Hi, we've got a toy chain that wants a radio-controlled quadcopter shaped like a flying saucer, for children from about eight, to fly indoors and in a calm garden. They'd take 100,000 a year, nearly all for Christmas, and they drop any toy that comes back broken in January. So it has to live with children. It should take a hand pressing down on top with 50 N and a fall from 850 mm at any angle. The blades mustn't touch a child or the furniture side-on, and if something jams one, the motors stop by themselves. A parent should be able to swap a broken propeller without opening the toy. EN 71-1 and EN 62115 apply.

For the box, keep it within 190 mm across and 65 mm high, and under 75 g ready to fly. I want seven minutes of hovering on a charge (0.12 h). It holds its height by itself, and when a child puts a hand within about 100 mm of the rim it moves away. It should be lit all round for dusk, and the child must be able to see which way is the front.

It has to work with two things we already have. One is our two-stick 2.4 GHz handset, whose stop key must cut the motors. The other is our USB charging lead, made for a single 3.7 V lithium cell with a two-pole BT2.0 plug. The battery comes out to charge, so somebody opens the toy after every flight: one ordinary screwdriver, and no loose screw to lose or swallow. How you build it and who makes the pieces is up to you.

---

## Weight decides first

Each rotor carries a quarter of the toy. I want full thrust at about 1.5 times the weight, so that it can climb and catch a gust. A small coreless motor on a propeller that fits this saucer gives about 25 gf at full duty, an estimate still to be tested. Four give 100 gf, so the real limit is 100 / 1.5 = 67 g, not 75 g.

I aim for a nominal 56 g, but the pieces add up to more: 30 g of bought parts, 13.4 g of airframe shells and door, 12 g of disc, 4.5 g of dome and optics mouldings, 1 g of propellers, 3 g of boards and 2 g of leads and screws, about 66 g. I size hover for that: 16.5 gf a rotor, with 100 / 66 = 1.52 in hand.

## A soft saucer on a hard skeleton

The saucer could be one ABS moulding. Its skin outside the ducts and the well is about 14,000 mm² and the duct walls add 10,000 mm²; at 1 mm and 1.05 g/cm³ that is 25 g, and it would be hard at the rim. I use moulded foam for the shape and a small PC airframe for the loads. At 150 g/l a solid disc would still weigh about 0.21 l x 150 = 32 g, so the underside is cored out to 3 mm walls.

The disc is 168 mm across. Using the full 190 mm would allow 47 mm propellers, but the foam grows by 3.4 g. Hover power goes with weight to the power 1.5 over propeller diameter: 1.08 / 1.13, a gain of only 4%, paid for with longer arms that a fall bends harder. I stay at 168.

## Four ducts, four direct drives

The rotors stand on a 72 mm square. Propellers of 41.4 mm turn in ducts that measure about 45.5 mm at blade height, which leaves 2 mm at the tips. The duct wall surrounds the blades all the way round; even at the rim side, where it is shallowest, its lower edge lies below them.

Each propeller sits straight on the 1 mm shaft of a 7 x 16 motor. A gear would suit a larger, slower propeller, and the duct has no room for one. Hover needs about 0.825 mN m at 28,400 rpm against 0.9 rated; full duty needs 1.25 against a peak of 1.28. Margins of 8% and 2% on an estimate don't show that the motor bears it: torque and heat must be measured, and a stronger motor chosen if they are too high. Two propellers are of each hand, like ones diagonally opposite, so speed alone steers the toy. The clockwise pair is orange, over an orange ring on the motor's cap; the other pair and its caps are black.

The propellers are PP, pressed on. Three flats inside the bore touch a 0.9 mm circle and are crushed by the shaft, so the hub isn't stretched all round. A ledge 0.2 mm under each motor backs it while a parent pushes on a new one.

## Two shells that trap the motors

The airframe parts at z = 15.4 mm above the floor. The upper frame has the deck, the upper half of each arm and a cap over each motor; the belly has the battery bay, the lower half of each arm and a cup under each motor. The cups are the feet. Each can is pressed between four ribs in its cap, and windows in the cap let air reach it.

Arms are 4.4 mm wide, to block little of the duct, and 6.2 mm deep with a 1 mm web below. They widen inside the foam. Ribs on the deck carry each arm on to a ring. Eight spring loops and two screws hold the belly, and tongues at the arm roots lock it inside the frame's skirt.

Three posts carry the dome. A 50 N press gives 17 N a post, on 10.7 mm² of wall: 1.6 MPa. The arms are the weaker link. I estimate 28 MPa and 1.6 mm of sag, still to be tested; past 2.6 mm the battery door's runners reach the floor and help.

At 100,000 a year the PC shells are injection moulded, with walls of about 1 mm and draft. The disc is moulded in foam, with four slides for its rim groove.

## A battery opened after every flight

The cell is a 600 mAh pouch, 42 x 25 x 7.5 mm, under the middle. Hover draws about 5.2 A: 0.6 / 5.2 = 0.115 h. A 750 mAh cell of about 20 g would fly some 14% longer, but thrust would fall to 100 / 70 = 1.43 times the weight. The smaller one climbs better but misses the brief's flight time, so at least the larger must go in, with a bigger bay.

A snap door would open without a tool. Mine hooks over the belly's floor at the rear and has one M1.6 screw at the front, in a brass insert because it is used so often. A washer on the screw's thin neck keeps it in the door. The BT2.0 socket hangs on a 24 mm pigtail, so fingers can reach it with the door off. A rib under the board's nose takes the pull.

## Seeing a hand and showing the front

Four infrared emitters shine out on the diagonals through black tubes, which keep their light from two receivers that look over them through the smoked dome. The tubes end 0.3 mm from the dome, and each has an open port in it. A centre lamp under a diffuser shines along a hood and out of an open window at the front; elsewhere the smoked dome dims it. Round the rim, 52 lamps lie in a groove 0.9 mm deep at its upper lip; strip and lamp together are 0.8 mm. The lower lip is 0.4 mm shallower, so a knock from below can reach the lamps, which stand 0.3 mm proud of it; it must come out as far as the upper one.

## Leads, radio and stopping

Motor leads run inside the arms to sockets at the board's corners. The strip's two wires are pinched in slits in the foam. A barometer under an open-cell pad holds the height, and a wire aerial receives the handset.

The stop key, a lost signal or a flat cell turns the motor transistors off, and pull-downs hold them off without supply. A motor that draws 2.5 A at under half duty for 0.2 s counts as jammed, and all four stop.

A main transistor ahead of all four motors conducts only while the running program keeps pulsing it. Every stop ends the pulses too, and so does current in a motor that is switched off. Neither a hung program nor a stuck motor transistor can then keep a blade turning.

## Order of assembly

Motors go into the frame and the two orange rings on to its caps, then the board and its plugs. The disc with its strip drops on, then the optics, then the dome. Three screws from below draw the dome down and press the arms 0.4 mm into the foam, so the disc needs no fastening of its own. The belly closes the underside. Propellers, battery and door come last, and are the pieces a family handles.

## Check against the brief

- Size: met, 168 mm across and 55 mm high.
- Mass under 75 g: met as drawn, at about 66 g; to be weighed again with the changes. The larger cell makes it 70 g, already past the 67 g I set for climb, and at 66 x 0.9 / 0.825 = 72 g hover takes the motors' whole rated torque. That leaves 2 g at most for grilles and stronger arms. My own 56 g is missed, and the disc is a fifth of the whole.
- Seven minutes: missed. 6.9 minutes uses the whole nominal charge; with a tenth kept back it is 6.2. The 750 mAh cell gives 6.2 x 1.14 = 7.1 at 70 g, and reaches 7.2 only at 69 g or less; thrust lost in the grilles shortens it too. The disc must make room for them: foam of 100 g/l instead of 150 saves 12 x 50 / 150 = 4 g, if it still keeps a knock off the blades. The other changes must be weighed and that loss measured before the cell's size is settled.
- 50 N on top: to be tested; the estimate lies below PC's yield of about 60 MPa.
- 850 mm fall: likely missed on one foot, and to be tested at every angle. With an assumed 24 N on one foot I estimate 35 MPa at the arm's root and 42 to 48 at a few corners. ABS yields at about 42 and would whiten there, so frame and belly are PC: tougher, as stiff, so that a press on top sags them no further, and 1.4 g heavier. It yields at about 60, but the fall brings 0.066 x 9.81 x 0.85 = 0.55 J, and by the sag under a press an arm has taken only 0.04 J at 24 N. Even a quarter of the fall's energy would mean about 46 N, and 67 MPa at the root. A hard floor can give well over 24 N, and then an arm may break. PC may also craze where it stays strained, at the motors' ribs and the screws. The arms need thicker, heavier walls or the feet soft pads, sized for that energy; drops on a hard floor, of aged toys too, must then prove them.
- Blades side-on: to be tested. Foam surrounds them, but a hard knock might press its 3 mm wall across the 2 mm gap. Keeping fingers out from above and below is missed: the ducts are open there. A grille must do it on both sides; its bars, its fixing and a weight that the toy can carry have to be worked out, and its loss of thrust has to be measured.
- Jam stop and stop key: to be tested. Both rely on firmware, which alone couldn't stop a blade if the program hangs or a motor's transistor sticks; the main transistor is there for that. Each of these faults must be made on purpose, to see that it cuts all four motors.
- Propeller swap: met without grilles, nothing else comes off; to be tried again with them. The two hands look alike, and a wrong one would push its corner down, so a parent matches orange to the orange ring and black to the bare cap. With grilles on, the upper one must come off first, by the door's screwdriver and with captive screws that bite in hard plastic, as the foam won't hold them; the airframe stays shut.
- Height hold and handset link: to be tested.
- Hand at 100 mm: to be tested. The beams are 90° apart, so a hand straight ahead falls between two of them. One straight to the side is the weakest case, as it is also 90° off both receivers' axes; wider beams or receivers facing sideways have to be worked out for it.
- Lights and front mark: fitted; how well they show at dusk is to be tested.
- Charging lead, one screwdriver, no loose screw: met, but the M1.6 screw needs a small cross-head driver, size 0. A burst of all motors draws 10.3 A through a plug rated 9 A continuous and 15 A for short.
- EN 71-1 and EN 62115: to be tested.
- 100,000 a year: the moulded pieces suit it; tooling isn't costed.

## Open points

None of this is in the model that follows yet.

- Holds up release: finger-proof ducts, the fall, flight time and weight.

design.py (build123d, millimetres) builds the pieces and their assembly, and ends with product, the parts list, where each made piece names the folder of its shop programs. Its other words: bodies: what moves as one, the first standing still; joins: how the copies of a body hold; joints: a tree, each at 0 in the pose drawn; flexible: thin and springy; cables: drawn only; order: each copy with the way it comes from, and how far; show: about six seconds of the product at work; yearly: how many are made in a year; spec: the ratings, loads, sizes and flows of such a product; drives: what moves each axis; balances: it walks, flies, swims or balances. Part 1 of 2:

FILE: design.py
"""Flying-saucer toy quadcopter: a foam disc clamped between a PC airframe and a smoked dome. The front is +x."""
from collections import namedtuple
from functools import cache
from math import copysign, cos, hypot, radians, sin, tan

from build123d import *


# ---- Layout. The airframe's mouldings have their origin on the floor, under the middle of the disc.
ROTOR_PITCH = 72  # between neighbouring rotors
ROTOR_R = hypot(ROTOR_PITCH, ROTOR_PITCH) / 2
ARMS = {"front left": 45, "rear left": 135, "rear right": 225, "front right": 315}
SPIN = {"front left": -1, "rear left": 1, "rear right": -1, "front right": 1}  # 1: anticlockwise from above
WALL, THIN_WALL = 1, 0.9  # the airframe's shells; the posts and the carrier
DRAFT = 1
SCREW_PILOT, PILOT_DEPTH, SCREW_CLEAR, BOSS_D = 1.1, 4.7, 1.6, 3.2  # for 1.4 mm thread-forming screws

# ---- Foam disc: a crowned skin with a rim, four ducts and a wall round the electronics
DISC_R = 84
RIM_TOP, RIM_BOTTOM, LOWER_LIP_R = 30.6, 25.3, 83.6
CROWN = (56, 35.8)  # a point of the top's arc
SEAT_R, SEAT_Z = 25, 38.7  # the flat under the dome
KEEL = [(79, 19.8), (52, 13), (24, 9)]  # the arc on which the ducts' lower edges lie
GROOVE_Z, GROOVE_W, GROOVE_DEPTH = 27.7, 3.7, 0.9
DUCT_R, DUCT_DRAFT, DUCT_LIP = 23.2, 1.5, 0.8
FOAM_WALL, DUCT_WALL = 3, 3
RELIEF_W, RELIEF_TOP = 32, 12  # the step in each duct's lower edge, either side of the arm
FOAM_DRAFT = 2
FOAM_NIP = 0.4  # the dome's screws draw the arms this far into the foam
RECESS, RECESS_SILL = (68, 43), 25.5  # the room for the electronics, aired by a gap between its wall and the deck
WELL_R = 22  # the posts and the sensor cable come up through it
SLIT_X, SLIT_W = -5, 1.6  # the way of the strip's lead
SLIT_CLIPS, SLIT_CLIP = [(44, 31), (66, 28)], (8, 3.5)  # foam pads that pinch it: y and height of the lead; size
SLIT_GRIP, SLIT_GRIP_H = 0.35, 1.3  # above its lead-in each pad's slit is narrower than one wire, and takes the two one over the other

# ---- LED strip: segments of two lamps and a resistor between cut pads
STRIP_W, STRIP_T = 3.5, 0.3
STRIP_R = DISC_R - GROOVE_DEPTH
STRIP_START, STRIP_SEGMENTS, STRIP_STEP = 94.5, 26, 13.75  # degrees
STRIP_TAIL = 2  # degrees: the tape's end lies over the rim's slit, where the leads are soldered to its back
STRIP_LAMP, STRIP_RESISTOR, STRIP_PAD = (1.6, 1.2, 0.5), (1, 1.4, 0.4), (3.2, 1.2, 0.1)

# ---- Motor: coreless 7 x 16
MOTOR_D, MOTOR_L, MOTOR_NOSE, MOTOR_CAP = 7, 16, 2.5, 0.5
SHAFT_D, SHAFT_OUT = 1, 5
MOTOR_TOP = 19
MOTOR_REAR = MOTOR_TOP - MOTOR_L

# ---- Airframe: the frame above the seam, the belly below it
SEAM, DECK_TOP, FLOOR = 15.4, 18.4, 8.7
DECK_UNDER = DECK_TOP - WALL
TRAY, TRAY_X, TRAY_CORNER = (66, 42), 3, 3  # its size and middle: the nose is longer, for the battery's plug
TRAY_SCALLOP = 26  # its corners hug the ducts' walls, which centres the disc
ARM_W, ARM_BOTTOM, ARM_BEVEL, ARM_ROOT = 4.4, 12.2, 0.9, 21
POD_R, POD_JOINT = 4.5, 11
POD_BORE, POD_GRIP, POD_RIB_W = 7, 6.9, 0.5  # the bore, and the circle inside its four crush ribs
LEAD_GRIP = 1.3  # a slit in the pod and clips in the arm pinch the motor's two leads
LEAD_CLIPS = (30, 42)  # from the middle
POD_TOP = MOTOR_TOP + 1
POD_WINDOW_W, POD_SILL = 3, 13
CUP_BORE, CUP_PLAY, CUP_LEAD_IN, FOOT_R = 7.1, 0.2, 0.35, 3.4
CHEEK_TOP, CHEEK_ANGLE, CHEEK_WALL = 13.6, 70, 1.1
GUSSET = [(11.5, ARM_BOTTOM), (6.4, 8.2)]  # inward from the rotor's axis, and height
ARM_KEEL = 1  # a web under each arm ties the foot to the belly's floor
ARM_FLARE = [(24, 4.2), (28, ARM_W / 2 - 0.1)]  # the root widens inside the foam: radius and half width
ARM_HEEL = (29, 32)  # the lower arm's channel leaves the belly at the floor's level and rises between these radii
TONGUE, TONGUE_Y, TONGUE_TOP = (1, 1.2), 2, 17  # at each arm's root two tongues lock the belly into the frame
LATCH_R = ROTOR_R - 15
LATCH_W, LATCH_EYE, LATCH_CATCH, LATCH_TOP = 4.2, 1.6, 17.4, 18.6
BARB, LATCH_PLAY = 0.35, 0.1
POST_R, POST_ANGLES, POST_D = 17, (76, 180, 284), 4.7  # three posts that carry the optics and the dome
BELLY_SCREWS = [(9, 17), (9, -17)]
RIB_T, RIB_TOP = 1, 22.2  # on the deck a rib passes either side of each motor socket and joins a ring
RIB_Y, RIB_END, RIB_RING = 3.2, 24.5, (13, 12.5)  # off the arm's axis; outer end; the ring's half sizes
DECK_VENTS = [(0, 23, 22, 5), (-24.6, 8.4, 18, 2), (19.5, 10, 14, 2), (28.1, 13.2, 17, 2)]  # x, length, width and corner; the battery's leads pass the last

# ---- Battery, its bay and door
CELL = (42, 25, 7.5)  # pouch 752540 with its protection board
CELL_PLAY = 0.4
CELL_LEAD_Y = 6.5  # the leads leave the cell's end inside the bay's throat, clear of the corner rib
FILM, DRIVER_HOLE = (41, 27, 0.05), 3.2  # the holes let a driver reach the dome's screws
CELL_Z = DECK_UNDER - FILM[2] - CELL[2]
CELL_PAD, DIE_CUT_CORNER = (18, 10, 1.5), 1
BAY_X, BAY_Y, BAY_RIB_TOP = CELL[0] / 2 + CELL_PLAY, CELL[1] / 2 + CELL_PLAY, 12.8
BAY_CORNER, BAY_CORNER_RIB = 1.5, (3.6, 6.4)  # a rib round each corner of the opening stiffens it and locates the cell
FLOOR_VENT_W, FLOOR_VENTS = 3, [(-6, 17, 14), (-12, -17, 5)]  # beside the bay: x, y and length
BAY_NOSE, BAY_THROAT = 30.3, 7.5  # the opening runs on under the battery's plug
BAY_TAIL, BAY_NECK = -25.7, 7.2  # and back for the door's hook
DOOR_SCREW, DOOR_SCREW_CLEAR = (33.2, 0), 1.8  # captive M1.6 in a brass insert, since the door is opened for each charge
DOOR_SCREW_L, DOOR_SCREW_THREAD, DOOR_SCREW_NECK = 7, 2.3, 1.1
RETAINER = (3, 0.3)  # the washer on the screw's neck
WELL_D, WELL_FLOOR = 3.2, 6  # the door's well, into which the loosened screw drops 3.5, clear of the belly
INSERT_D, INSERT_L, INSERT_BOSS = 2.6, 3, 5.2
INSERT_TOP = FLOOR + WALL + INSERT_L  # it goes in from above, so that the screw draws it against the floor
DOOR_T = 0.95
HOOK_T, HOOK_REACH, DOOR_PLAY = 1.2, 3, 0.2
HOOK_W = 2 * (BAY_NECK - DOOR_PLAY)
RUNNER_T, RUNNER_Y = 1.1, 6.4  # two runners stiffen the door from hook to screw, and are the skids of a hard landing
RUNNER_KEEL = [(BAY_TAIL, 5.2), (-8, 2.6), (12, 2.6), (30, WELL_FLOOR - DOOR_T)]  # x and height of their lower edge
DOOR_RIB, DOOR_RIB_X = (1.2, 25, 1.8), (-8, 8)  # across the runners
DOOR_GUIDE, DOOR_GUIDE_X = (8, 1.1, 1.2), 12  # bevelled, so that the door centres itself as it is swung shut
DOOR_VENT = (2.4, 10)
DOOR_VENTS = [*[(x, 0) for x in (-20, -15.5, -11, 11, 15.5, 20, 24.5)], *[Location((x, y), 90) for x in (-15, 0, 15) for y in (-9.3, 9.3)]]
BATTERY_PLUG_X, BATTERY_JOINT_Y = 26.5, 5.5  # the mated plug and socket lie across the bay's nose; y of the socket's back

# ---- Flight board
BOARD_Z, BOARD_T = 23.2, 0.8
BOARD_HALF, BOARD_CHAMFER = 18, 2
BOARD_NOSE, BOARD_WING = (29.4, 5.5), (-10.5, 4, 20.2)  # tabs for the battery's pigtail and for the switch
NOSE_REST_X, NOSE_REST_FOOT, NOSE_REST_TOP = 29.1, 20.4, 8  # a rib of the frame under the nose's tip takes the pull on the pigtail
BOARD_BAY = (3, 20)  # cut from the rear edge, for lightness
BOARD_SCREWS = [(-13, -8.5), (13, 8.5)]
BOARD_PEGS = [(-13, 8.5), (13, -8.5)]
PEG_D, PEG_HOLE, PEG_SEAT = 1.4, 1.6, 2.4
MOTOR_SOCKET_R = 21.3
STRIP_SOCKET_AT, SWITCH_AT = (SLIT_X, 16.2), (-5, -16.5)
PIGTAIL_Y, PIGTAIL_HOLE = -3, 1.1
LINK_SOCKET_X, SENSOR_SOCKET_X = -8.5, 2.5  # the two ends of the sensor cable
BAROMETER_AT, BAROMETER_PAD = (5.5, -8), (5, 5, 3)
AERIAL_AT, AERIAL_HOLE = (9.2, 6.5), 0.6
# hole: in the board (0: none); proud: how far the plug stands out; offset: of the pins from the shroud's middle
Connector = namedtuple("Connector", "length width height poles pitch hole proud offset")
SMALL = Connector(4.25, 3.2, 4.2, 2, 1.25, 0.5, 1, -0.45)  # Molex PicoBlade
POWER = Connector(6, 3.6, 6, 2, 2, 0, 5, 0)  # BT2.0 on leads, its shroud and pins
LINK = Connector(10, 2.9, 4.25, 8, 1, 0, 2.05, 0)  # JST SH, its solder tails
SOCKET_WALL, SOCKET_FLOOR = 0.4, 1.2
SWITCH_W, SWITCH_H, SWITCH_BODY, SWITCH_BUTTON, SWITCH_TRAVEL = 6, 17, 3.5, 3.5, 0.25
SWITCH_PINS, SWITCH_HOLE = (6.5, 4.5), 1.1

# ---- Dome and optics
DOME_R, DOME_Z, DOME_WALL = 24.6, 30.6, 1  # the sphere and the height of its centre
FLANGE_R, FLANGE_EDGE, FLANGE_TOP = 25, 1, 1.7
DOME_BOSS_D, DOME_PILOT, DOME_PILOT_DEPTH = 3.4, 1.2, 4.6
OPTICS_Z, PORT_D = 44, 4.4
WINDOW_X, WINDOW_W, WINDOW_SILL = 18.2, 5, 41.3
CARRIER_Z, CARRIER_R, CARRIER_FLANGE_R = 40.8, 11.5, 13.4
CARRIER_TOP = CARRIER_Z + THIN_WALL
PILOT_H, PILOT_PLAY, PILOT_LEAD_IN = 1.2, 0.1, 0.35  # each ear has a collar below for the post, and one above for the dome's boss
TUBE_START, TUBE_BORE, TUBE_SLOT = 11.2, 3.1, 15.8  # the tubes are open below up to here, and drop over the emitters
HOOD_W, HOOD_TOP = 5.4, 46
RECEIVER_R, RECEIVER_Z, RECEIVER_ANGLES = 7.6, 48.8, (0, 180)  # they look over the tubes, through the dome, each at two beams
DOME_GAP = 0.3
SENSOR_TOP, SENSOR_R = 37, 12.4
SENSOR_Z = SENSOR_TOP - BOARD_T
SENSOR_SCREW_R, SENSOR_SCREW_ANGLES = 10.5, (100, 260)
SENSOR_PEG_R, SENSOR_PEG_ANGLES, SENSOR_LEG = 10.7, (26, 154), 2.2
EMITTER_D, EMITTER_FLANGE, EMITTER_L, EMITTER_R = 3, 3.8, 4.2, 11  # T-1 lamp, and where its flange's front lies
LEAD_PITCH, LEAD_W, LEAD_HOLE, LEAD_R, LEAD_STOP = 2.54, 0.5, 0.9, 9, 1.3  # a stop on each lead stands on the board
RECEIVER, RECEIVER_LENS = (2.8, 5, 7), 2
DIFFUSER_R, DIFFUSER_WALL, DIFFUSER_SKIRT, DIFFUSER_PEG, DIFFUSER_HOLE = 5.6, 1.1, 2, 1, 1.1
DIFFUSER_PEGS = [(0, side * (DIFFUSER_R - DIFFUSER_WALL / 2)) for side in (1, -1)]

# ---- Propeller, from the underside of its hub
PROP_Z, PROP_ANGLE = 20.7, 119
HUB_D, HUB_H, HUB_SHOULDER, HUB_TOP_D = 3.8, 4.1, 3.1, 2.6
HUB_BORE, HUB_GRIP, HUB_VENT = 1.1, 0.9, 0.6  # the bore, and the circle inside its three flats
HUB_DEPTH = MOTOR_TOP + SHAFT_OUT - PROP_Z  # the bore's floor stops on the shaft's end and so sets the gap over the pod
BLADE_Z = 1.8
BLADE = [(0.9, 2.6, 30), (3.5, 3.9, 30), (7, 5.8, 27), (11.5, 7.1, 21), (15.5, 7.2, 17), (18.5, 6, 15), (20, 4.2, 14), (20.7, 2, 13)]  # radius, width from above, pitch angle
BLADE_T, BLADE_EDGE, BLADE_CAMBER = 0.9, 0.5, 0.05
MARK_D, MARK_HOLE, MARK_T = 6.6, 3.2, 0.1  # the coloured ring on the pods' caps under propellers A

SIGNAL_WIRE, MOTOR_WIRE, POWER_WIRE = 0.55, 0.7, 1.3  # thin-wall AWG 30, 26 and 22
UP = (Align.CENTER, Align.CENTER, Align.MIN)
DOWN = (Align.CENTER, Align.CENTER, Align.MAX)
OUT = (Align.MIN, Align.CENTER, Align.MIN)


def polar(radius, angle):
    return radius * cos(radians(angle)), radius * sin(radians(angle))


def lean(height, angle=DRAFT):
    return height * tan(radians(angle))


def level(z):
    return Plane.XY.offset(z)


def round_arms(radius=0):
    return PolarLocations(radius, len(ARMS), ARMS["front left"])


POSTS = [polar(POST_R, angle) for angle in POST_ANGLES]
LEFT_POST, REAR_POST, RIGHT_POST = POSTS
SENSOR_SCREWS = [polar(SENSOR_SCREW_R, angle) for angle in SENSOR_SCREW_ANGLES]
SENSOR_PEGS = [polar(SENSOR_PEG_R, angle) for angle in SENSOR_PEG_ANGLES]
PIGTAIL_HOLES = [(BATTERY_PLUG_X + side * POWER.pitch / 2, PIGTAIL_Y) for side in (1, -1)]  # plus, minus


def drafted(outline, start, end, angle=DRAFT):
    """The outline drawn from one height to another, narrowing as it goes."""
    with BuildPart() as prism:
        with BuildSketch(level(start)):
            add(outline)
        extrude(amount=end - start, taper=angle)
    return prism.part


def pin(d, start, end, angle=DRAFT):
    """A round boss or core pin of diameter d at its free end."""
    with BuildPart() as cone:
        with BuildSketch(Plane.XZ):
            Polygon((0, start), (d / 2 + lean(abs(end - start), angle), start), (d / 2, end), (0, end), align=None)
        revolve(axis=Axis.Z)
    return cone.part


def funnel(d, mouth, inward, size=PILOT_LEAD_IN):
    """The lead-in of a bore of diameter d whose mouth lies at that height; inward is 1 if the bore runs up from it."""
    return pin(d - 0.2, mouth, mouth + inward * (size + 0.1), 45)


def rounded(length, width, radius):
    with BuildSketch() as sketch:
        RectangleRounded(length, width, radius)
    return sketch.sketch


def tray_outline(grow=0):
    with BuildSketch() as outline:
        with Locations((TRAY_X, 0)):
            Rectangle(*TRAY)
        with round_arms(ROTOR_R):
            Circle(TRAY_SCALLOP, mode=Mode.SUBTRACT)
        fillet(outline.vertices(), TRAY_CORNER)
        if grow:
            offset(amount=grow)
    return outline.sketch


# ---------------------------------------------------------------- foam disc
def duct(wall=0):
    return pin(2 * (DUCT_R + wall - lean(SEAT_Z, DUCT_DRAFT)), SEAT_Z + 20, 0, DUCT_DRAFT)


def under_skin(depth):
    """Three points of the top's arc, so far under it."""
    return [(SEAT_R, SEAT_Z - depth), (CROWN[0], CROWN[1] - depth), (DISC_R, RIM_TOP - depth)]


def disc_walls():
    """The ducts' tubes and the wall between them, from the keel up into the skin."""
    with BuildPart() as walls:
        with Locations((TRAY_X, 0)):
            add(drafted(rounded(RECESS[0] + 2 * FOAM_WALL + 0.2, RECESS[1] + 2 * FOAM_WALL + 0.2, 3), SEAT_Z, RECESS_SILL, 0.5))
            add(drafted(rounded(RECESS[0] + 0.2, RECESS[1] + 0.2, 3), FLOOR - 1, SEAT_Z, 0.5), mode=Mode.SUBTRACT)
        with round_arms(ROTOR_R):
            add(duct(DUCT_WALL))
        for y, z in SLIT_CLIPS:
            with Locations((SLIT_X, y)):
                add(drafted(rounded(*SLIT_CLIP, 1), SEAT_Z, z - 1.5))
        with BuildSketch(Plane.XZ):
            with BuildLine():
                top = under_skin(FOAM_WALL / 2)
                Polyline(KEEL[-1], (0, KEEL[-1][1]), (0, top[0][1]), top[0])
                ThreePointArc(*top)
                Line(top[-1], KEEL[0])
                ThreePointArc(*KEEL)
            make_face()
        revolve(axis=Axis.Z, mode=Mode.INTERSECT)
    return walls.part


@cache
def disc_notches():
    """What the airframe and the strip's lead take out of the walls."""
    with BuildPart() as notches:
        with round_arms(ARM_ROOT + 4):
            add(drafted(rounded(14, 2 * ARM_FLARE[0][1] + 0.4, 1), FLOOR - 1, DECK_TOP - FOAM_NIP, FOAM_DRAFT))
            add(drafted(rounded(30, RELIEF_W, 1), FLOOR - 1, RELIEF_TOP, FOAM_DRAFT))
        for y, z in SLIT_CLIPS:
            with BuildSketch(Plane.XZ.offset(-y)), Locations((SLIT_X, z)):
                side = [(SLIT_W / 2, -1.5), (SLIT_GRIP / 2 + lean(SLIT_GRIP_H, FOAM_DRAFT), -SLIT_GRIP_H / 2), (SLIT_GRIP / 2, SLIT_GRIP_H / 2)]
                Polygon(*side, *[(-u, v) for u, v in reversed(side)], align=None)
            extrude(amount=SLIT_CLIP[1], both=True)
        with Locations((SLIT_X, DISC_R - 2, GROOVE_Z + 0.4)):
            Box(SLIT_W, 8, 8, align=DOWN)
    return notches.part


def make_disc():
    groove_top, groove_bottom, inner = GROOVE_Z + GROOVE_W / 2, GROOVE_Z - GROOVE_W / 2, STRIP_R - FOAM_WALL
    with BuildPart() as disc:
        with BuildSketch(Plane.XZ):
            with BuildLine():
                top, under = under_skin(0), under_skin(FOAM_WALL)
                ThreePointArc(*top)
                ThreePointArc(*under)
                Line(top[-1], under[-1])
                Polyline(top[0], (WELL_R, SEAT_Z), (WELL_R + 0.1, SEAT_Z - FOAM_WALL), under[0])
            make_face()
            Polygon((inner, RIM_BOTTOM - 0.4), (STRIP_R, RIM_BOTTOM - 0.4), (LOWER_LIP_R, RIM_BOTTOM), (LOWER_LIP_R, RIM_TOP - 1), (inner - 0.2, RIM_TOP - 1), align=None)
            Polygon((STRIP_R, groove_bottom), (DISC_R, groove_bottom), (DISC_R, groove_top), (STRIP_R, groove_top), align=None, mode=Mode.SUBTRACT)
        revolve(axis=Axis.Z)
        add(disc_walls())
        with round_arms(ROTOR_R):
            add(duct(), mode=Mode.SUBTRACT)
        mouths = [edge for edge in disc.edges(Select.NEW) if edge.geom_type == GeomType.BSPLINE and edge.bounding_box().min.Z > RIM_TOP]
        fillet(mouths, DUCT_LIP)
        add(disc_notches(), mode=Mode.SUBTRACT)
    return disc.part


# ---------------------------------------------------------------- frame: deck, arms and pod caps
def arm_section(inset, start, end):
    """The upper half of an arm along +x, or with an inset its channel."""
    half, top, bevel = ARM_W / 2 - inset, DECK_TOP - inset, ARM_BEVEL - inset / 2
    side = [(half, SEAM), (half - lean(top - bevel - SEAM), top - bevel), (half - bevel, top)]
    with BuildPart() as arm:
        with BuildSketch(Plane.YZ.offset(start)):
            Polygon(*side, *[(-y, z) for y, z in reversed(side)], align=None)
        extrude(amount=end - start)
    return arm.part


def motor_seat(top):
    """The 7 mm can is pressed between four straight ribs in a drafted bore, up to the cap."""
    mouth = POD_BORE / 2 + lean(MOTOR_TOP - POD_JOINT, 0.7)
    with BuildPart() as rib:
        with BuildSketch(Plane.XZ):
            Polygon((mouth + 0.1, POD_JOINT + 0.2), (mouth + 0.1, top), (POD_GRIP / 2, top), (POD_GRIP / 2, POD_JOINT + 1.4), align=None)
        extrude(amount=POD_RIB_W / 2, both=True)
    with BuildPart() as seat:
        add(pin(POD_BORE - 2 * lean(top - MOTOR_TOP, 0.7), POD_JOINT, top, 0.7))
        with PolarLocations(0, 4, 45):
            add(rib.part, mode=Mode.SUBTRACT)
    return seat.part


def lead_slit():
    """Opens the pod toward the arm, and holds the leads against the can while the cup slides over them."""
    with BuildPart() as slit:
        with BuildSketch(Plane.YZ.offset(-POD_R - 0.5)):
            side = [(LEAD_GRIP / 2 + 0.5, POD_JOINT), (LEAD_GRIP / 2 + 0.04, POD_JOINT + 1), (LEAD_GRIP / 2 - 0.04, DECK_UNDER)]
            Polygon(*side, *[(-y, z) for y, z in reversed(side)], align=None)
        extrude(amount=POD_R / 2)
    return slit.part


def lead_clips():
    with BuildPart() as clips:
        for radius in LEAD_CLIPS:
            with BuildSketch(Plane.YZ.offset(radius)):
                Polygon((ARM_W / 2 - WALL + 0.1, SEAM), (LEAD_GRIP / 2, SEAM + 0.7), (LEAD_GRIP / 2, DECK_UNDER), (ARM_W / 2 - WALL + 0.1, DECK_UNDER), align=None)
                mirror(about=Plane.YZ)
            extrude(amount=WALL / 2, both=True)
    return clips.part


def deck_rib(start, end):
    (x0, y0), (x1, y1) = start, end
    with BuildSketch() as strip:
        SlotCenterPoint(((x0 + x1) / 2, (y0 + y1) / 2), end, RIB_T + 2 * lean(RIB_TOP - DECK_TOP, 0.6))
    return strip.sketch


def deck_ribs():
    """A box of ribs round each motor socket carries its arm on to a ring, which the three posts join."""
    x, y = RIB_RING
    skew, end = hypot(RIB_Y, RIB_Y), (RIB_END - RIB_T / 2) * cos(radians(45))
    with BuildSketch() as plan:
        for sx, sy in ((1, 1), (-1, 1), (-1, -1), (1, -1)):
            for way in ([(end + skew / 2, end - skew / 2), (x, x - skew), (x, 0)], [(end - skew / 2, end + skew / 2), (y - skew, y), (0, y)], [(x, x - skew), (y - skew, y)], [(end + skew / 2, end - skew / 2), (end - skew / 2, end + skew / 2)]):
                for (x0, y0), (x1, y1) in zip(way, way[1:]):
                    add(deck_rib((sx * x0, sy * y0), (sx * x1, sy * y1)))
        for post in POSTS:
            add(deck_rib((max(post[0], -x), max(min(post[1], y), -y)), post))
    return drafted(plan.sketch, DECK_TOP, RIB_TOP, 0.6)


def nose_rest():
    """Bridges the deck's front opening from skirt to skirt, and carries the tip of the flight board's nose."""
    foot = NOSE_REST_FOOT / 2
    with BuildPart() as rest:
        add(drafted(deck_rib((NOSE_REST_X, -foot), (NOSE_REST_X, foot)), DECK_UNDER, BOARD_Z, 0.6))
        with BuildSketch(Plane.YZ):
            side = [(foot, DECK_UNDER), (foot, DECK_TOP), (NOSE_REST_TOP / 2, BOARD_Z)]
            Polygon(*side, *[(-y, z) for y, z in reversed(side)], align=None)
        extrude(amount=TRAY[0], mode=Mode.INTERSECT)
    return rest.part


def pod_windows():
    """Three windows in the cap, through which the motor's can is cooled."""
    with BuildPart() as windows:
        with PolarLocations(POD_R, 3, -90, 270):
            add(drafted(rounded(3.6, POD_WINDOW_W + 0.3, 0.3), POD_TOP + 1, POD_SILL))
        add(motor_seat(POD_TOP + 1), mode=Mode.SUBTRACT)
    return windows.part


def frame_arm():
    with BuildPart() as arm:
        add(arm_section(0, ARM_ROOT, ROTOR_R))
        with BuildSketch(level(SEAM)):
            Polygon(*[(x, -y) for x, y in ARM_FLARE], *reversed(ARM_FLARE), align=None)
        extrude(amount=DECK_TOP - SEAM, taper=DRAFT)
        with BuildPart(mode=Mode.PRIVATE) as cap:
            with BuildSketch(Plane.XZ) as profile:
                Polygon((0, POD_JOINT), (POD_R - 0.05, POD_JOINT), (POD_R, SEAM), (POD_R - 0.05, POD_TOP), (0, POD_TOP), align=None)
                fillet(profile.vertices().group_by(Axis.Y)[-1].sort_by(Axis.X)[-1], WALL)
            revolve(axis=Axis.Z)
        with Locations((ROTOR_R, 0)):
            add(cap.part)
            add(pod_windows(), mode=Mode.SUBTRACT)
        with BuildSketch(Plane.YZ.offset(LATCH_R)):  # a barb on each side, sloped so that the belly pulls off once its screws are out
            root, tip = ARM_W / 2, ARM_W / 2 + 0.05 + BARB
            Polygon((root - 0.5, SEAM), (root, SEAM), (tip, LATCH_CATCH - 0.55), (tip, LATCH_CATCH - 0.35), (root, LATCH_CATCH), (root - 0.5, LATCH_CATCH), align=None)
            mirror(about=Plane.YZ)
        extrude(amount=LATCH_EYE / 2 - 0.1, both=True)
    return arm.part


@cache
def frame_room():
    """The frame's hollow underside: the tray, the arms' channels, the motor seats and the bores of the posts."""
    with BuildPart() as room:
        add(drafted(tray_outline(-WALL), SEAM, DECK_UNDER))
        with round_arms():
            add(arm_section(WALL, ARM_ROOT - 2, ROTOR_R))
        with round_arms(ROTOR_R):
            add(pin(2 * POD_R + 0.1, DECK_TOP, SEAM, 3), mode=Mode.SUBTRACT)
            add(motor_seat(MOTOR_TOP))
            add(lead_slit())
        with round_arms():
            add(lead_clips(), mode=Mode.SUBTRACT)
        with Locations(*POSTS):
            add(pin(POST_D - 2 * THIN_WALL, SEAM, CARRIER_Z - WALL, 0.5))
    return room.part


def make_frame():
    with BuildPart() as frame:
        add(drafted(tray_outline(), SEAM, DECK_TOP))
        with round_arms():
            add(frame_arm())
        with Locations(*POSTS):
            add(pin(POST_D, DECK_UNDER, CARRIER_Z, 0.5))
        add(deck_ribs())
        with Locations(*BOARD_SCREWS):
            add(pin(BOSS_D, DECK_UNDER, BOARD_Z))
        with Locations(*BOARD_PEGS):
            add(pin(PEG_SEAT, DECK_UNDER, BOARD_Z))
            add(pin(PEG_D - 0.3, BOARD_Z, BOARD_Z + BOARD_T + 0.6, 6))
        add(frame_room(), mode=Mode.SUBTRACT)
        with Locations(*BELLY_SCREWS):
            add(pin(BOSS_D, DECK_TOP - 0.1, FLOOR + WALL))
        for x, y in BELLY_SCREWS:  # a rib ties each boss to the skirt
            with Locations((x, copysign(TRAY[1] / 2 - 1.8, y))):
                add(drafted(rounded(RIB_T, 2.8, 0.2), DECK_TOP - 0.1, SEAM))
        with BuildSketch(level(DECK_UNDER)):  # vents, and openings for what hangs under the board
            for x, *size in DECK_VENTS:
                with Locations((x, 0)):
                    RectangleRounded(*size)
            with round_arms(MOTOR_SOCKET_R):
                RectangleRounded(SMALL.width + 1, SMALL.length + 1, 0.5)
            with Locations(STRIP_SOCKET_AT):
                RectangleRounded(SMALL.length + 1, SMALL.width + 1, 0.5)
            with Locations(SWITCH_AT):
                RectangleRounded(SWITCH_W + 1, SWITCH_W + 0.8, 0.5)
        extrude(amount=WALL, mode=Mode.SUBTRACT)
        add(nose_rest())
        with Locations(level(POD_TOP)), round_arms(ROTOR_R):
            Cylinder(MOTOR_NOSE / 2 + 0.25, POD_TOP - MOTOR_TOP, align=DOWN, mode=Mode.SUBTRACT)
        with Locations(level(CARRIER_Z)), Locations(*POSTS):
            Cylinder(SCREW_CLEAR / 2, WALL, align=DOWN, mode=Mode.SUBTRACT)
        with Locations(*BOARD_SCREWS):
            add(pin(SCREW_PILOT, BOARD_Z, BOARD_Z - PILOT_DEPTH, 0.7), mode=Mode.SUBTRACT)  # blind, over the cell
        with Locations(*BELLY_SCREWS):
            add(pin(SCREW_PILOT, FLOOR + WALL, FLOOR + WALL + PILOT_DEPTH, 0.7), mode=Mode.SUBTRACT)
    return frame.part


# ---------------------------------------------------------------- belly: battery bay, lower arms and the cups that are the feet
def gusset(inset):
    """The lower half of an arm along +x with its web down to the foot, or with an inset the wire way in it."""
    (knee, knee_z), (shin, shin_z) = GUSSET
    root, half = ARM_ROOT - 2 * inset, ARM_W / 2 - inset
    with BuildPart() as web:
        with BuildSketch(Plane.XZ) as side:
            Polygon((root, SEAM), (root, FLOOR + inset), (ARM_HEEL[0] - inset / 2, FLOOR + inset), (ARM_HEEL[1] - inset / 2, knee_z + inset), (ROTOR_R - knee + inset / 4, knee_z + inset), (ROTOR_R - shin + inset, shin_z + inset / 2),
                    (ROTOR_R - shin + inset + lean(shin_z - inset), inset), (ROTOR_R, inset), (ROTOR_R, SEAM), align=None)
            fillet(side.vertices().group_by(Axis.Y)[0].sort_by(Axis.X)[0], 2.9 - inset)
        extrude(amount=half, both=True)
        with BuildSketch(Plane.YZ.offset(root)):
            Polygon((-half, SEAM), (lean(SEAM, 0.6) - half, 0), (half - lean(SEAM, 0.6), 0), (half, SEAM), align=None)
        extrude(amount=ROTOR_R, mode=Mode.INTERSECT)
    return web.part


def cap_room():
    """What the pod's cap takes above the cup."""
    return pin(2 * POD_R + 0.1, SEAM, POD_JOINT)


def latch_gaps():
    """The arm's walls stop either side of each latch, so that it can spring."""
    with BuildPart() as gaps:
        with Locations((LATCH_R, 0)):
            add(drafted(rounded(LATCH_W + 2.2, ARM_W + 0.1, 0.05), SEAM, ARM_BOTTOM + WALL, 0.6))
    return gaps.part


def latch_eyes():
    with BuildPart() as eyes:
        with Locations(*[(LATCH_R, side * (ARM_W / 2 + 0.9)) for side in (1, -1)]):
            add(drafted(rounded(LATCH_EYE + 0.1, 2, 0.1), ARM_BOTTOM, LATCH_CATCH + LATCH_PLAY, 0.6))
    return eyes.part


def latches():
    """A springy loop on each side of the arm, with a lead-in at its top."""
    inner, outer = ARM_W / 2 + 0.05, ARM_W / 2 + WALL + 0.2
    with BuildPart() as loops:
        with BuildSketch(Plane.YZ.offset(LATCH_R)):
            Polygon((inner - 0.5, ARM_BOTTOM), (outer - 0.05, ARM_BOTTOM), (outer, SEAM), (outer - 0.04, LATCH_TOP), (inner + BARB, LATCH_TOP),
                    (inner + 0.03, LATCH_CATCH + 0.6), (inner, SEAM), (inner - 0.5, SEAM), align=None)
            mirror(about=Plane.YZ)
        extrude(amount=LATCH_W, both=True)
        with BuildSketch(Plane.XZ), Locations((LATCH_R, 0)):
            side = [(LATCH_W / 2 - 0.05, ARM_BOTTOM), (LATCH_W / 2, SEAM), (LATCH_W / 2 - 0.1, LATCH_TOP)]
            Polygon(*side, *[(-x, z) for x, z in reversed(side)], align=None)
        extrude(amount=ARM_W, both=True, mode=Mode.INTERSECT)
    return loops.part


def root_tongues():
    """Ribs on the belly's wall either side of the wire way, whose bevelled tops stand inside the frame's skirt."""
    face, (thickness, width), foot = ROTOR_R - TRAY_SCALLOP - WALL, TONGUE, FLOOR + WALL
    with BuildPart() as tongues:
        with BuildSketch(Plane.XZ):
            Polygon((face - thickness - lean(TONGUE_TOP - foot), foot), (face + WALL / 2, foot), (face + WALL / 2, SEAM), (face, SEAM),
                    (face - 0.03, TONGUE_TOP - 0.5), (face - 0.45, TONGUE_TOP), (face - thickness, TONGUE_TOP), align=None)
        extrude(amount=ARM_W, both=True)
        with BuildSketch(Plane.YZ):
            side = [(width / 2 + lean(TONGUE_TOP - foot, 0.6), foot), (width / 2, TONGUE_TOP)]
            with Locations((TONGUE_Y, 0), (-TONGUE_Y, 0)):
                Polygon(*side, *[(-y, z) for y, z in reversed(side)], align=None)
        extrude(amount=ROTOR_R, mode=Mode.INTERSECT)
    return tongues.part


def belly_arm():
    with BuildPart() as arm:
        add(gusset(0))
        keel = ROTOR_R - POD_R - ARM_ROOT
        with Locations((ARM_ROOT + keel / 2, 0)):
            add(drafted(rounded(keel, ARM_KEEL + 2 * lean(ARM_BOTTOM - FLOOR), 0.3), ARM_BOTTOM, FLOOR))
        with BuildPart(mode=Mode.PRIVATE) as cup:
            with BuildSketch(Plane.XZ) as profile:
                Polygon((0, 0), (FOOT_R, 0), (POD_R, MOTOR_REAR - 0.5), (POD_R + 0.13, POD_JOINT), (0, POD_JOINT), align=None)
                fillet(profile.vertices().group_by(Axis.Y)[0].sort_by(Axis.X)[-1], 1)
            revolve(axis=Axis.Z)
            with BuildSketch(Plane.XZ.rotated((0, 0, 180 - CHEEK_ANGLE))):  # cheeks that centre the cap
                Polygon((POD_R - 0.5, POD_JOINT - 3), (POD_R + CHEEK_WALL, POD_JOINT - 0.5), (POD_R + CHEEK_WALL + 0.06, CHEEK_TOP), (POD_R - 0.5, CHEEK_TOP), align=None)
            revolve(axis=Axis.Z, revolution_arc=2 * CHEEK_ANGLE)
        with Locations((ROTOR_R, 0)):
            add(cup.part)
        add(latches())
        add(latch_eyes(), mode=Mode.SUBTRACT)
    return arm.part


@cache
def belly_room():
    with BuildPart() as room:
        add(drafted(tray_outline(-WALL), SEAM, FLOOR + WALL))
        with round_arms():
            add(gusset(WALL))
            add(latch_gaps())
        with round_arms(ROTOR_R):
            add(cap_room())
            add(pin(CUP_BORE, POD_JOINT, MOTOR_REAR - CUP_PLAY, 0.5))  # its ledge backs the motor while the propeller is pressed on
            add(pin(2 * (FOOT_R - WALL), MOTOR_REAR - CUP_PLAY, WALL, 12))
            add(funnel(CUP_BORE + 0.15, POD_JOINT, -1, CUP_LEAD_IN))
            with Locations((-CUP_BORE / 2, 0)):  # gathers the leads into their way
                add(pin(ARM_W - 2 * WALL - 0.4, POD_JOINT, POD_JOINT - 1.5, 30))
        with round_arms():
            add(root_tongues(), mode=Mode.SUBTRACT)
        with Locations((SLIT_X, TRAY[1] / 2 - WALL / 2, SEAM)):  # notch for the strip's lead
            Box(SLIT_W + 0.6, 2, 2.4, align=DOWN)
    return room.part


def make_belly():
    with BuildPart() as belly:
        add(drafted(tray_outline(), SEAM, FLOOR))
        fillet(belly.edges().group_by(Axis.Z)[0], 0.5)
        with round_arms():
            add(belly_arm())
        add(belly_room(), mode=Mode.SUBTRACT)
        with round_arms():
            add(root_tongues())
        with BuildPart():
            length, width = BAY_CORNER_RIB
            with GridLocations(2 * (BAY_X + WALL + 0.2) - length, 2 * (BAY_NECK + 1.2) + width, 2, 2):
                add(drafted(rounded(length, width, 0.3), FLOOR + WALL, BAY_RIB_TOP, 0.6))
            add(drafted(tray_outline(-WALL / 2), SEAM, FLOOR), mode=Mode.INTERSECT)
            add(drafted(rounded(2 * BAY_X + 0.2, 2 * BAY_Y + 0.2, BAY_CORNER), BAY_RIB_TOP, FLOOR), mode=Mode.SUBTRACT)
        with Locations(DOOR_SCREW):
            add(pin(INSERT_BOSS - 0.2, FLOOR + WALL, INSERT_TOP))
        with BuildSketch(level(FLOOR)):  # the battery's opening, vents, and holes for the button, the screws and the driver of the dome's screws
            RectangleRounded(2 * BAY_X, 2 * BAY_Y, BAY_CORNER)
            for end, half, corner in ((BAY_NOSE, BAY_THROAT, 3.5), (BAY_TAIL, BAY_NECK, 0.4)):
                with Locations((end / 2, 0)):
                    RectangleRounded(abs(end), 2 * half, corner)
            for x, y, length in FLOOR_VENTS:
                with Locations((x, y)):
                    SlotOverall(length, FLOOR_VENT_W)
            with Locations(SWITCH_AT):
                Circle(SWITCH_BUTTON / 2 + 0.55)
            with Locations(LEFT_POST, RIGHT_POST):
                Circle(DRIVER_HOLE / 2)
            with Locations(*BELLY_SCREWS):
                Circle(SCREW_CLEAR / 2)
            with Locations(DOOR_SCREW):
                Circle(DOOR_SCREW_CLEAR / 2)
        extrude(amount=WALL, mode=Mode.SUBTRACT)
        with Locations(DOOR_SCREW):
            add(pin(INSERT_D, INSERT_TOP, FLOOR + WALL, 0), mode=Mode.SUBTRACT)
            add(funnel(DOOR_SCREW_CLEAR, FLOOR, 1), mode=Mode.SUBTRACT)
    return belly.part


def door_runners():
    """Two deep ribs that meet at the screw's well."""
    under, (knee, _) = FLOOR - DOOR_T, RUNNER_KEEL[-1]
    low = min(z for _, z in RUNNER_KEEL)
    with BuildSketch() as plan:
        for side in (1, -1):
            way = [(BAY_TAIL + 0.7, side * RUNNER_Y), (knee - 4, side * RUNNER_Y), (DOOR_SCREW[0], side * WELL_D / 2)]
            for (x0, y0), (x1, y1) in zip(way, way[1:]):
                SlotCenterPoint(((x0 + x1) / 2, (y0 + y1) / 2), (x1, y1), RUNNER_T + 2 * lean(under - low, 0.6))
    with BuildPart() as runners:
        add(drafted(plan.sketch, under, low, 0.6))
        with BuildSketch(Plane.XZ):
            Polygon(*RUNNER_KEEL, (TRAY[0], RUNNER_KEEL[-1][1]), (TRAY[0], under), (BAY_TAIL, under), align=None)
        extrude(amount=BAY_Y, both=True, mode=Mode.INTERSECT)
    return runners.part


def door_well():
    return pin(WELL_D, FLOOR, WELL_FLOOR, 0.7)


def make_battery_door():
    """Hooks over the belly's floor at the rear and carries its captive screw at the front"""
    x, y, neck, throat, back = BAY_X + WALL, BAY_Y + WALL, BAY_NECK + WALL, BAY_THROAT + WALL, BAY_TAIL + 0.1
    half = [(DOOR_SCREW[0] + INSERT_BOSS / 2 + 0.2, 2.8), (BAY_NOSE, throat), (x, throat), (x, y), (-x, y), (-x, neck + 2), (back, neck)]
    with BuildPart() as door:
        with BuildSketch(level(FLOOR)) as plate:
            Polygon(*half, *[(u, -v) for u, v in reversed(half)], align=None)
            fillet(plate.vertices(), 1)
            with Locations(*DOOR_VENTS):
                SlotOverall(DOOR_VENT[1], DOOR_VENT[0], rotation=90, mode=Mode.SUBTRACT)
        extrude(amount=-DOOR_T)
        add(door_runners())
        with Locations(*[(rib_x, 0) for rib_x in DOOR_RIB_X]):
            add(drafted(rounded(*DOOR_RIB[:2], 0.3), FLOOR - DOOR_T, FLOOR - DOOR_T - DOOR_RIB[2]))
        with Locations(DOOR_SCREW):
            add(pin(WELL_D + 2 * DOOR_T, FLOOR - DOOR_T, WELL_FLOOR - DOOR_T))
            add(door_well(), mode=Mode.SUBTRACT)
            add(pin(DOOR_SCREW_CLEAR, WELL_FLOOR, WELL_FLOOR - DOOR_T, 0), mode=Mode.SUBTRACT)
        with BuildPart() as guides:
            with Locations((DOOR_GUIDE_X, 0, FLOOR)), GridLocations(0, 2 * (BAY_Y - DOOR_PLAY) - DOOR_GUIDE[1], 1, 2):
                Box(*DOOR_GUIDE, align=UP)
            top = guides.edges().group_by(Axis.Z)[-1]
            chamfer([edge for edge in top if abs(edge.center().Y) > BAY_Y - DOOR_PLAY - DOOR_GUIDE[1] + 0.1], 0.6)
        under = FLOOR + WALL + 0.1
        with BuildPart():
            with BuildSketch(Plane.XZ):
                Polygon((back, FLOOR), (back + HOOK_T + 0.1, FLOOR), (back + HOOK_T, under + HOOK_T), (back - HOOK_REACH, under + HOOK_T), (back - HOOK_REACH, under + 0.3), (back - HOOK_REACH + 0.6, under), (back, under), align=None)
            extrude(amount=HOOK_W / 2, both=True)
            with BuildSketch(level(FLOOR)) as plan:
                with Locations((back - HOOK_REACH, 0)):
                    Rectangle(2 * HOOK_REACH, HOOK_W, align=(Align.MIN, Align.CENTER))
                chamfer(plan.vertices().group_by(Axis.X)[0], 1)
            extrude(amount=2 * HOOK_REACH, mode=Mode.INTERSECT)
    return door.part


# ---------------------------------------------------------------- dome and optics
def dome_ball(radius):
    with BuildPart() as ball:
        with Locations((0, 0, DOME_Z)):
            Sphere(radius, rotation=(0, 0, 160))
    return ball.part


def port():
    """An emitter's port along +x."""
    with BuildPart() as hole:
        with BuildSketch(Plane.YZ.offset(TUBE_START)):
            with Locations((0, OPTICS_Z)):
                Circle(PORT_D / 2 - 0.1)
        extrude(amount=30, taper=-DRAFT)
    return hole.part


def window():
    """The window at the front: a notch that the mould forms from above."""
    with BuildPart() as notch:
        with Locations((WINDOW_X + 5, 0)):
            add(drafted(rounded(10.5, WINDOW_W + 0.5, 0.7), DOME_Z + DOME_R, WINDOW_SILL))
    return notch.part


def make_dome():
    with BuildPart() as dome:
        add(dome_ball(DOME_R))
        split(bisect_by=level(SEAT_Z))
        with BuildSketch(Plane.XZ) as flange:
            Polygon((0, SEAT_Z), (FLANGE_R, SEAT_Z), (FLANGE_R - 0.05, SEAT_Z + FLANGE_EDGE), (DOME_R - 2.2, SEAT_Z + FLANGE_TOP), (0, SEAT_Z + FLANGE_TOP), align=None)
            fillet(flange.vertices().sort_by(Axis.X)[-2], 0.6)
        revolve(axis=Axis.Z)
        add(dome_ball(DOME_R - DOME_WALL), mode=Mode.SUBTRACT)
        with BuildPart():
            with Locations(*POSTS):
                add(pin(DOME_BOSS_D, DOME_Z + DOME_R, CARRIER_TOP))
            add(dome_ball(DOME_R - DOME_WALL / 2), mode=Mode.INTERSECT)
        with Locations(level(CARRIER_TOP)), Locations(*POSTS):
            Cylinder(DOME_PILOT / 2, DOME_PILOT_DEPTH, align=UP, mode=Mode.SUBTRACT)
            add(funnel(DOME_PILOT, 0, 1, 0.25), mode=Mode.SUBTRACT)
        with round_arms():
            add(port(), mode=Mode.SUBTRACT)
        add(window(), mode=Mode.SUBTRACT)
    return dome.part


def tube_bore():
    with BuildPart() as bore:
        with BuildSketch(Plane.YZ.offset(TUBE_START)):
            with Locations((0, OPTICS_Z)):
                Circle(TUBE_BORE / 2)
        extrude(amount=30, taper=-0.5)
    return bore.part


def tube_slot():
    """The way of an emitter into its tube from below, with a lead-in."""
    half = TUBE_BORE / 2
    with BuildPart() as slot:
        with BuildSketch(Plane.YZ.offset(TUBE_START - 1)):
            side = [(half + PILOT_LEAD_IN, CARRIER_Z), (half + 0.03, CARRIER_Z + 0.6), (half - 0.03, OPTICS_Z)]
            Polygon(*side, *[(-y, z) for y, z in reversed(side)], align=None)
        extrude(amount=TUBE_SLOT - TUBE_START + 1)
    return slot.part


def ear_collars():
    post, boss = POST_D + PILOT_PLAY, DOME_BOSS_D + PILOT_PLAY
    with BuildPart() as collars:
        add(pin(post + 2 * THIN_WALL - 0.1, CARRIER_Z, CARRIER_Z - PILOT_H))
        add(pin(post, CARRIER_Z - PILOT_H, CARRIER_Z), mode=Mode.SUBTRACT)
        add(funnel(post, CARRIER_Z - PILOT_H, 1), mode=Mode.SUBTRACT)
        add(pin(boss + 2 * THIN_WALL, CARRIER_TOP, CARRIER_TOP + PILOT_H))
        add(pin(boss, CARRIER_TOP + PILOT_H, CARRIER_TOP), mode=Mode.SUBTRACT)
        add(funnel(boss, CARRIER_TOP + PILOT_H, -1), mode=Mode.SUBTRACT)
    return collars.part

def make_sensor_carrier():
    """Four tubes keep the emitters' light from the receivers. The centre lamp shows along the hood and through the dome's window, and so marks the front."""
    tube_r, hood_in, hood_out = TUBE_BORE / 2 + THIN_WALL + 0.1, HOOD_W / 2, HOOD_W / 2 + THIN_WALL + 0.2
    back = Plane((TUBE_START, 0, CARRIER_Z), z_dir=(1, 0, -lean(1)))
    with BuildPart() as tube:
        with BuildSketch(Plane.YZ.offset(TUBE_START)):
            with Locations((0, OPTICS_Z)):
                Circle(tube_r)
            Polygon((-tube_r - 0.06, CARRIER_Z), (tube_r + 0.06, CARRIER_Z), (tube_r, OPTICS_Z), (-tube_r, OPTICS_Z), align=None)
        extrude(amount=DOME_R - TUBE_START)
        split(bisect_by=back)
    with BuildPart() as hood:
        with BuildSketch(Plane.YZ.offset(TUBE_START)):
            Polygon((0, CARRIER_Z), (hood_out, CARRIER_Z), (hood_out - 0.1, HOOD_TOP), (hood_in + 0.1, HOOD_TOP), (hood_in, CARRIER_TOP), (0, CARRIER_TOP), align=None)
            mirror(about=Plane.YZ)
        extrude(amount=DOME_R - TUBE_START)
        split(bisect_by=back)
    with BuildPart() as carrier:
        with BuildSketch(level(CARRIER_Z)):
            Circle(CARRIER_FLANGE_R)
            for angle in POST_ANGLES:
                with Locations(polar(POST_R - 2, angle)):
                    SlotCenterToCenter(4, POST_D - 0.4, rotation=angle)
            Circle(CARRIER_R, mode=Mode.SUBTRACT)
            with Locations(*SENSOR_SCREWS):
                Circle(BOSS_D / 2 + lean(CARRIER_Z - SENSOR_TOP))
            with Locations(*SENSOR_PEGS):
                Circle(SENSOR_LEG / 2 + lean(CARRIER_Z - SENSOR_TOP))
            with Locations(*POSTS):
                Circle((POST_D + PILOT_PLAY) / 2 + THIN_WALL)
                Circle(SCREW_CLEAR / 2, mode=Mode.SUBTRACT)
        extrude(amount=THIN_WALL)
        with Locations(*POSTS):
            add(ear_collars())
        with Locations(*SENSOR_SCREWS):
            add(pin(BOSS_D, CARRIER_Z, SENSOR_TOP))
        with Locations(*SENSOR_PEGS):
            add(pin(SENSOR_LEG, CARRIER_Z, SENSOR_TOP))
            add(pin(PEG_D - 0.5, SENSOR_TOP, SENSOR_Z - 0.6, 10))
        with round_arms():
            add(tube.part)
        add(hood.part)
        add(dome_ball(DOME_R - DOME_WALL - DOME_GAP), mode=Mode.INTERSECT)
        with round_arms():
            add(tube_bore(), mode=Mode.SUBTRACT)
            add(tube_slot(), mode=Mode.SUBTRACT)
        with Locations(level(SENSOR_TOP)), Locations(*SENSOR_SCREWS):
            Cylinder(SCREW_PILOT / 2, CARRIER_TOP - SENSOR_TOP, align=UP, mode=Mode.SUBTRACT)
    return carrier.part


def diffuser_body(inset):
    radius = DIFFUSER_R - inset
    with BuildPart() as body:
        with BuildSketch(Plane.XZ):
            with BuildLine():
                Polyline((0, DIFFUSER_SKIRT + radius), (0, 0), (radius + lean(DIFFUSER_SKIRT), 0), (radius, DIFFUSER_SKIRT))
                RadiusArc((radius, DIFFUSER_SKIRT), (0, DIFFUSER_SKIRT + radius), -radius)
            make_face()
        revolve(axis=Axis.Z)
    return body.part


def make_diffuser():
    with BuildPart() as diffuser:
        add(diffuser_body(0))
        add(diffuser_body(DIFFUSER_WALL), mode=Mode.SUBTRACT)
        with Locations(*DIFFUSER_PEGS):
            add(pin(DIFFUSER_PEG - 0.1, 0, -BOARD_T - 0.4, 2))
    return diffuser.part


# ---------------------------------------------------------------- propellers
def blade_line(station, hand, across, rise):
    """A point of a blade's mean line, lifted by rise; across runs from -1 to 1 between the edges, and the higher one leads."""
    radius, width, pitch = station
    return radius, across * width / 2, BLADE_Z + hand * lean(across * width / 2, pitch) + BLADE_CAMBER * width * (1 - across ** 2) + rise


def propeller(hand):
    with BuildPart() as blade:
        sections = []
        for station in BLADE:
            with BuildLine(mode=Mode.PRIVATE) as section:
                back, face = [Spline(*[blade_line(station, hand, across, side * thick / 2) for across, thick in ((-1, BLADE_EDGE), (0, BLADE_T), (1, BLADE_EDGE))]) for side in (1, -1)]
                Line(back @ 1, face @ 1)
                Line(face @ 0, back @ 0)
            sections.append(Face(section.wire()))
        loft(sections)
    with BuildPart() as prop:
        with BuildSketch(Plane.XZ) as hub:
            Polygon((0, 0), (HUB_D / 2, 0), (HUB_D / 2, HUB_SHOULDER), (HUB_TOP_D / 2, HUB_H), (0, HUB_H), align=None)
            fillet(hub.vertices().group_by(Axis.Y)[-1].sort_by(Axis.X)[-1], 0.5)
        revolve(axis=Axis.Z)
        with PolarLocations(0, 2):
            add(blade.part)
        with BuildSketch():  # the flats are crushed by the 1 mm shaft, which spares the hub a hoop strain
            Circle(HUB_BORE / 2)
            RegularPolygon(HUB_GRIP / 2, 3, major_radius=False, mode=Mode.INTERSECT)
        extrude(amount=HUB_DEPTH, mode=Mode.SUBTRACT)
        Cylinder(HUB_VENT / 2, HUB_H, align=UP, mode=Mode.SUBTRACT)
        Cone(HUB_BORE / 2 + 0.15, HUB_GRIP / 2 - 0.05, 0.4, align=UP, mode=Mode.SUBTRACT)
    return prop.part


def make_propeller_a():
    return propeller(-1)


def make_propeller_b():
    return propeller(1)


# ---------------------------------------------------------------- boards and die-cut pieces
def pole_places(kind):
    return [((pole - (kind.poles - 1) / 2) * kind.pitch, kind.offset) for pole in range(kind.poles)]


def pole_holes(kind, place):
    return [tuple((place * Pos(*pole)).position)[:2] for pole in pole_places(kind)]


def flight_board_outline():
    with BuildSketch() as outline:
        Rectangle(2 * BOARD_HALF, 2 * BOARD_HALF)
        chamfer(outline.vertices(), BOARD_CHAMFER)
        Rectangle(BOARD_NOSE[0], 2 * BOARD_NOSE[1], align=(Align.MIN, Align.CENTER))
        with Locations((BOARD_WING[0], 0)):
            Rectangle(BOARD_WING[1] - BOARD_WING[0], BOARD_WING[2], align=(Align.MIN, Align.MAX))
        with Locations((-BOARD_HALF, 0)):
            Rectangle(*BOARD_BAY, align=(Align.MIN, Align.CENTER), mode=Mode.SUBTRACT)
        fillet(outline.vertices(), 1)
        for x, y in POSTS:
            with Locations(Location((x, y), 90 * round(y / POST_R) if abs(y) > 1 else 180)):
                SlotCenterPoint((3, 0), (0, 0), POST_D + 1.2, mode=Mode.SUBTRACT)
    return outline.sketch


def make_flight_board():
    with BuildPart() as board:
        with BuildSketch():
            add(flight_board_outline())
            with Locations(*BOARD_SCREWS, *BOARD_PEGS):
                Circle(PEG_HOLE / 2, mode=Mode.SUBTRACT)
            for place in (*MOTOR_SOCKETS, STRIP_SOCKET):
                with Locations(*pole_holes(SMALL, place)):
                    Circle(SMALL.hole / 2, mode=Mode.SUBTRACT)
            with Locations(*PIGTAIL_HOLES):
                Circle(PIGTAIL_HOLE / 2, mode=Mode.SUBTRACT)
            with Locations(SWITCH_AT), GridLocations(*SWITCH_PINS, 2, 2):
                Circle(SWITCH_HOLE / 2, mode=Mode.SUBTRACT)
            with Locations(AERIAL_AT):
                Circle(AERIAL_HOLE / 2, mode=Mode.SUBTRACT)
        extrude(amount=BOARD_T)
    return board.part


def make_sensor_board():
    with BuildPart() as board:
        with BuildSketch():
            Circle(SENSOR_R)
            with Locations(*SENSOR_SCREWS):
                Circle(SCREW_CLEAR / 2, mode=Mode.SUBTRACT)
            with Locations(*SENSOR_PEGS):
                Circle(PEG_HOLE / 2, mode=Mode.SUBTRACT)
            with Locations(*DIFFUSER_PEGS):
                Circle(DIFFUSER_HOLE / 2, mode=Mode.SUBTRACT)
            with round_arms(LEAD_R), GridLocations(0, LEAD_PITCH, 1, 2):
                Circle(LEAD_HOLE / 2, mode=Mode.SUBTRACT)
            with Locations(*[polar(RECEIVER_R, angle) for angle in RECEIVER_ANGLES]), GridLocations(0, LEAD_PITCH, 1, 3):
                Circle(LEAD_HOLE / 2, mode=Mode.SUBTRACT)
        extrude(amount=BOARD_T)
    return board.part


def die_cut(length, width, thickness):
    with BuildPart() as sheet:
        with BuildSketch():
            RectangleRounded(length, width, DIE_CUT_CORNER)
        extrude(amount=thickness)
    return sheet.part


def make_barometer_pad():
    return die_cut(*BAROMETER_PAD)


def make_cell_pad():
    return die_cut(*CELL_PAD)


def make_rotor_mark():
    """A film ring in the colour of the propeller that belongs over it."""
    with BuildPart() as mark:
        with BuildSketch():
            Circle(MARK_D / 2)
            Circle(MARK_HOLE / 2, mode=Mode.SUBTRACT)
        extrude(amount=MARK_T)
    return mark.part


def make_insulator():
    with BuildPart() as film:
        add(die_cut(*FILM))
        with Locations(REAR_POST):
            Cylinder(DRIVER_HOLE / 2, FILM[2], align=UP, mode=Mode.SUBTRACT)
    return film.part


# ---------------------------------------------------------------- bought parts
def make_motor_can():
    with BuildPart() as can:
        Cylinder(MOTOR_D / 2, MOTOR_L, align=DOWN)
        fillet(can.edges().group_by(Axis.Z)[-1], 0.4)
        Cylinder(MOTOR_NOSE / 2, 0.5, align=UP)
        with Locations((0, 0, -MOTOR_L)):
            Cylinder(MOTOR_D / 2 - 0.5, MOTOR_CAP, align=UP, mode=Mode.SUBTRACT)  # the brush cap lies inside the rim
        with Locations((0, 0, 0.5)):
            Cylinder(SHAFT_D / 2 + 0.03, MOTOR_L - 1.5, align=DOWN, mode=Mode.SUBTRACT)
    return can.part


def make_motor_shaft():
    with BuildPart() as shaft:
        with Locations((0, 0, SHAFT_OUT)):
            Cylinder(SHAFT_D / 2, SHAFT_OUT + MOTOR_L - 3, align=DOWN)
        chamfer(shaft.edges().group_by(Axis.Z)[-1], 0.1)
    return shaft.part


def make_cell():
    length, width, thickness = CELL
    with BuildPart() as cell:
        Box(length, width, thickness, align=UP)
        fillet(cell.edges().filter_by(Axis.X), 0.3 * thickness)
        fillet(cell.faces().filter_by(Axis.X).edges(), 0.6)
    return cell.part


def pole_radius(kind):
    return max(kind.hole - 0.1, 0.4) / 2


def socket(kind):
    """Its back is at z = 0, and one wall has a keyway."""
    length, width, height = kind[:3]
    with BuildPart() as shroud:
        Box(length, width, height, align=UP)
        with Locations((0, 0, SOCKET_FLOOR)):
            Box(length - 2 * SOCKET_WALL, width - 2 * SOCKET_WALL, height, align=UP, mode=Mode.SUBTRACT)
            with Locations((0, width / 2, 1)):
                Box(1.2, 2 * SOCKET_WALL, height, align=UP, mode=Mode.SUBTRACT)
        tail = BOARD_T + 0.8 if kind.hole else 0
        with Locations(level(-tail)), Locations(*pole_places(kind)):
            Cylinder(pole_radius(kind), tail + height - 1, align=UP)
    return shroud.part


def plug(kind):
    """Drawn as it sits in its socket."""
    (length, width, height), proud = kind[:3], kind.proud
    with BuildPart() as housing:
        with Locations((0, 0, SOCKET_FLOOR)):
            Box(length - 2 * SOCKET_WALL, width - 2 * SOCKET_WALL, height - SOCKET_FLOOR + proud, align=UP)
            with Locations((0, width / 2 - SOCKET_WALL, 1.1)):
                Box(1, 2 * SOCKET_WALL, height - SOCKET_FLOOR - 1.1 + proud, align=UP)  # key
            with Locations(*pole_places(kind)):
                Cylinder(pole_radius(kind), height - SOCKET_FLOOR - 0.5, align=UP, mode=Mode.SUBTRACT)
        with Locations((0, 0, height + proud)):
            Box(length, width - 2 * SOCKET_WALL, 0.6, align=DOWN)  # grip
    return housing.part


def make_small_socket():
    return socket(SMALL)


def make_small_plug():
    return plug(SMALL)


def make_battery_socket():
    return socket(POWER)


def make_battery_plug():
    return plug(POWER)


def make_sensor_socket():
    return socket(LINK)


def make_sensor_plug():
    return plug(LINK)


def make_switch_body():
    with BuildPart() as body:
        Box(SWITCH_W, SWITCH_W, SWITCH_BODY, align=UP)
        with Locations((0, 0, SWITCH_BODY)):
            Cylinder(SWITCH_BUTTON / 2 + 0.1, 1.05, align=DOWN, mode=Mode.SUBTRACT)
        with Locations((0, 0, 1.3)), GridLocations(*SWITCH_PINS, 2, 2):
            Box(0.3, 0.7, 3.3, align=DOWN)
        with Locations((0, 0, 1.3)), GridLocations(0, SWITCH_PINS[1], 1, 2):
            Box(SWITCH_PINS[0], 0.7, 0.3, align=DOWN)
    return body.part


def make_switch_button():
    with BuildPart() as button:
        with Locations((0, 0, SWITCH_H)):
            Cylinder(SWITCH_BUTTON / 2, SWITCH_H - SWITCH_BODY + 0.8, align=DOWN)
        chamfer(button.edges().group_by(Axis.Z)[-1], 0.15)
    return button.part


def standing_lead(top):
    """A lead through the sensor board, with the stop that sets its height."""
    with BuildPart() as lead:
        with Locations(level(top)):
            Box(LEAD_W, LEAD_W, top - SENSOR_Z + 0.8, align=DOWN)
        with Locations(level(SENSOR_TOP)):
            Box(LEAD_W, LEAD_STOP, 0.8, align=UP)
    return lead.part
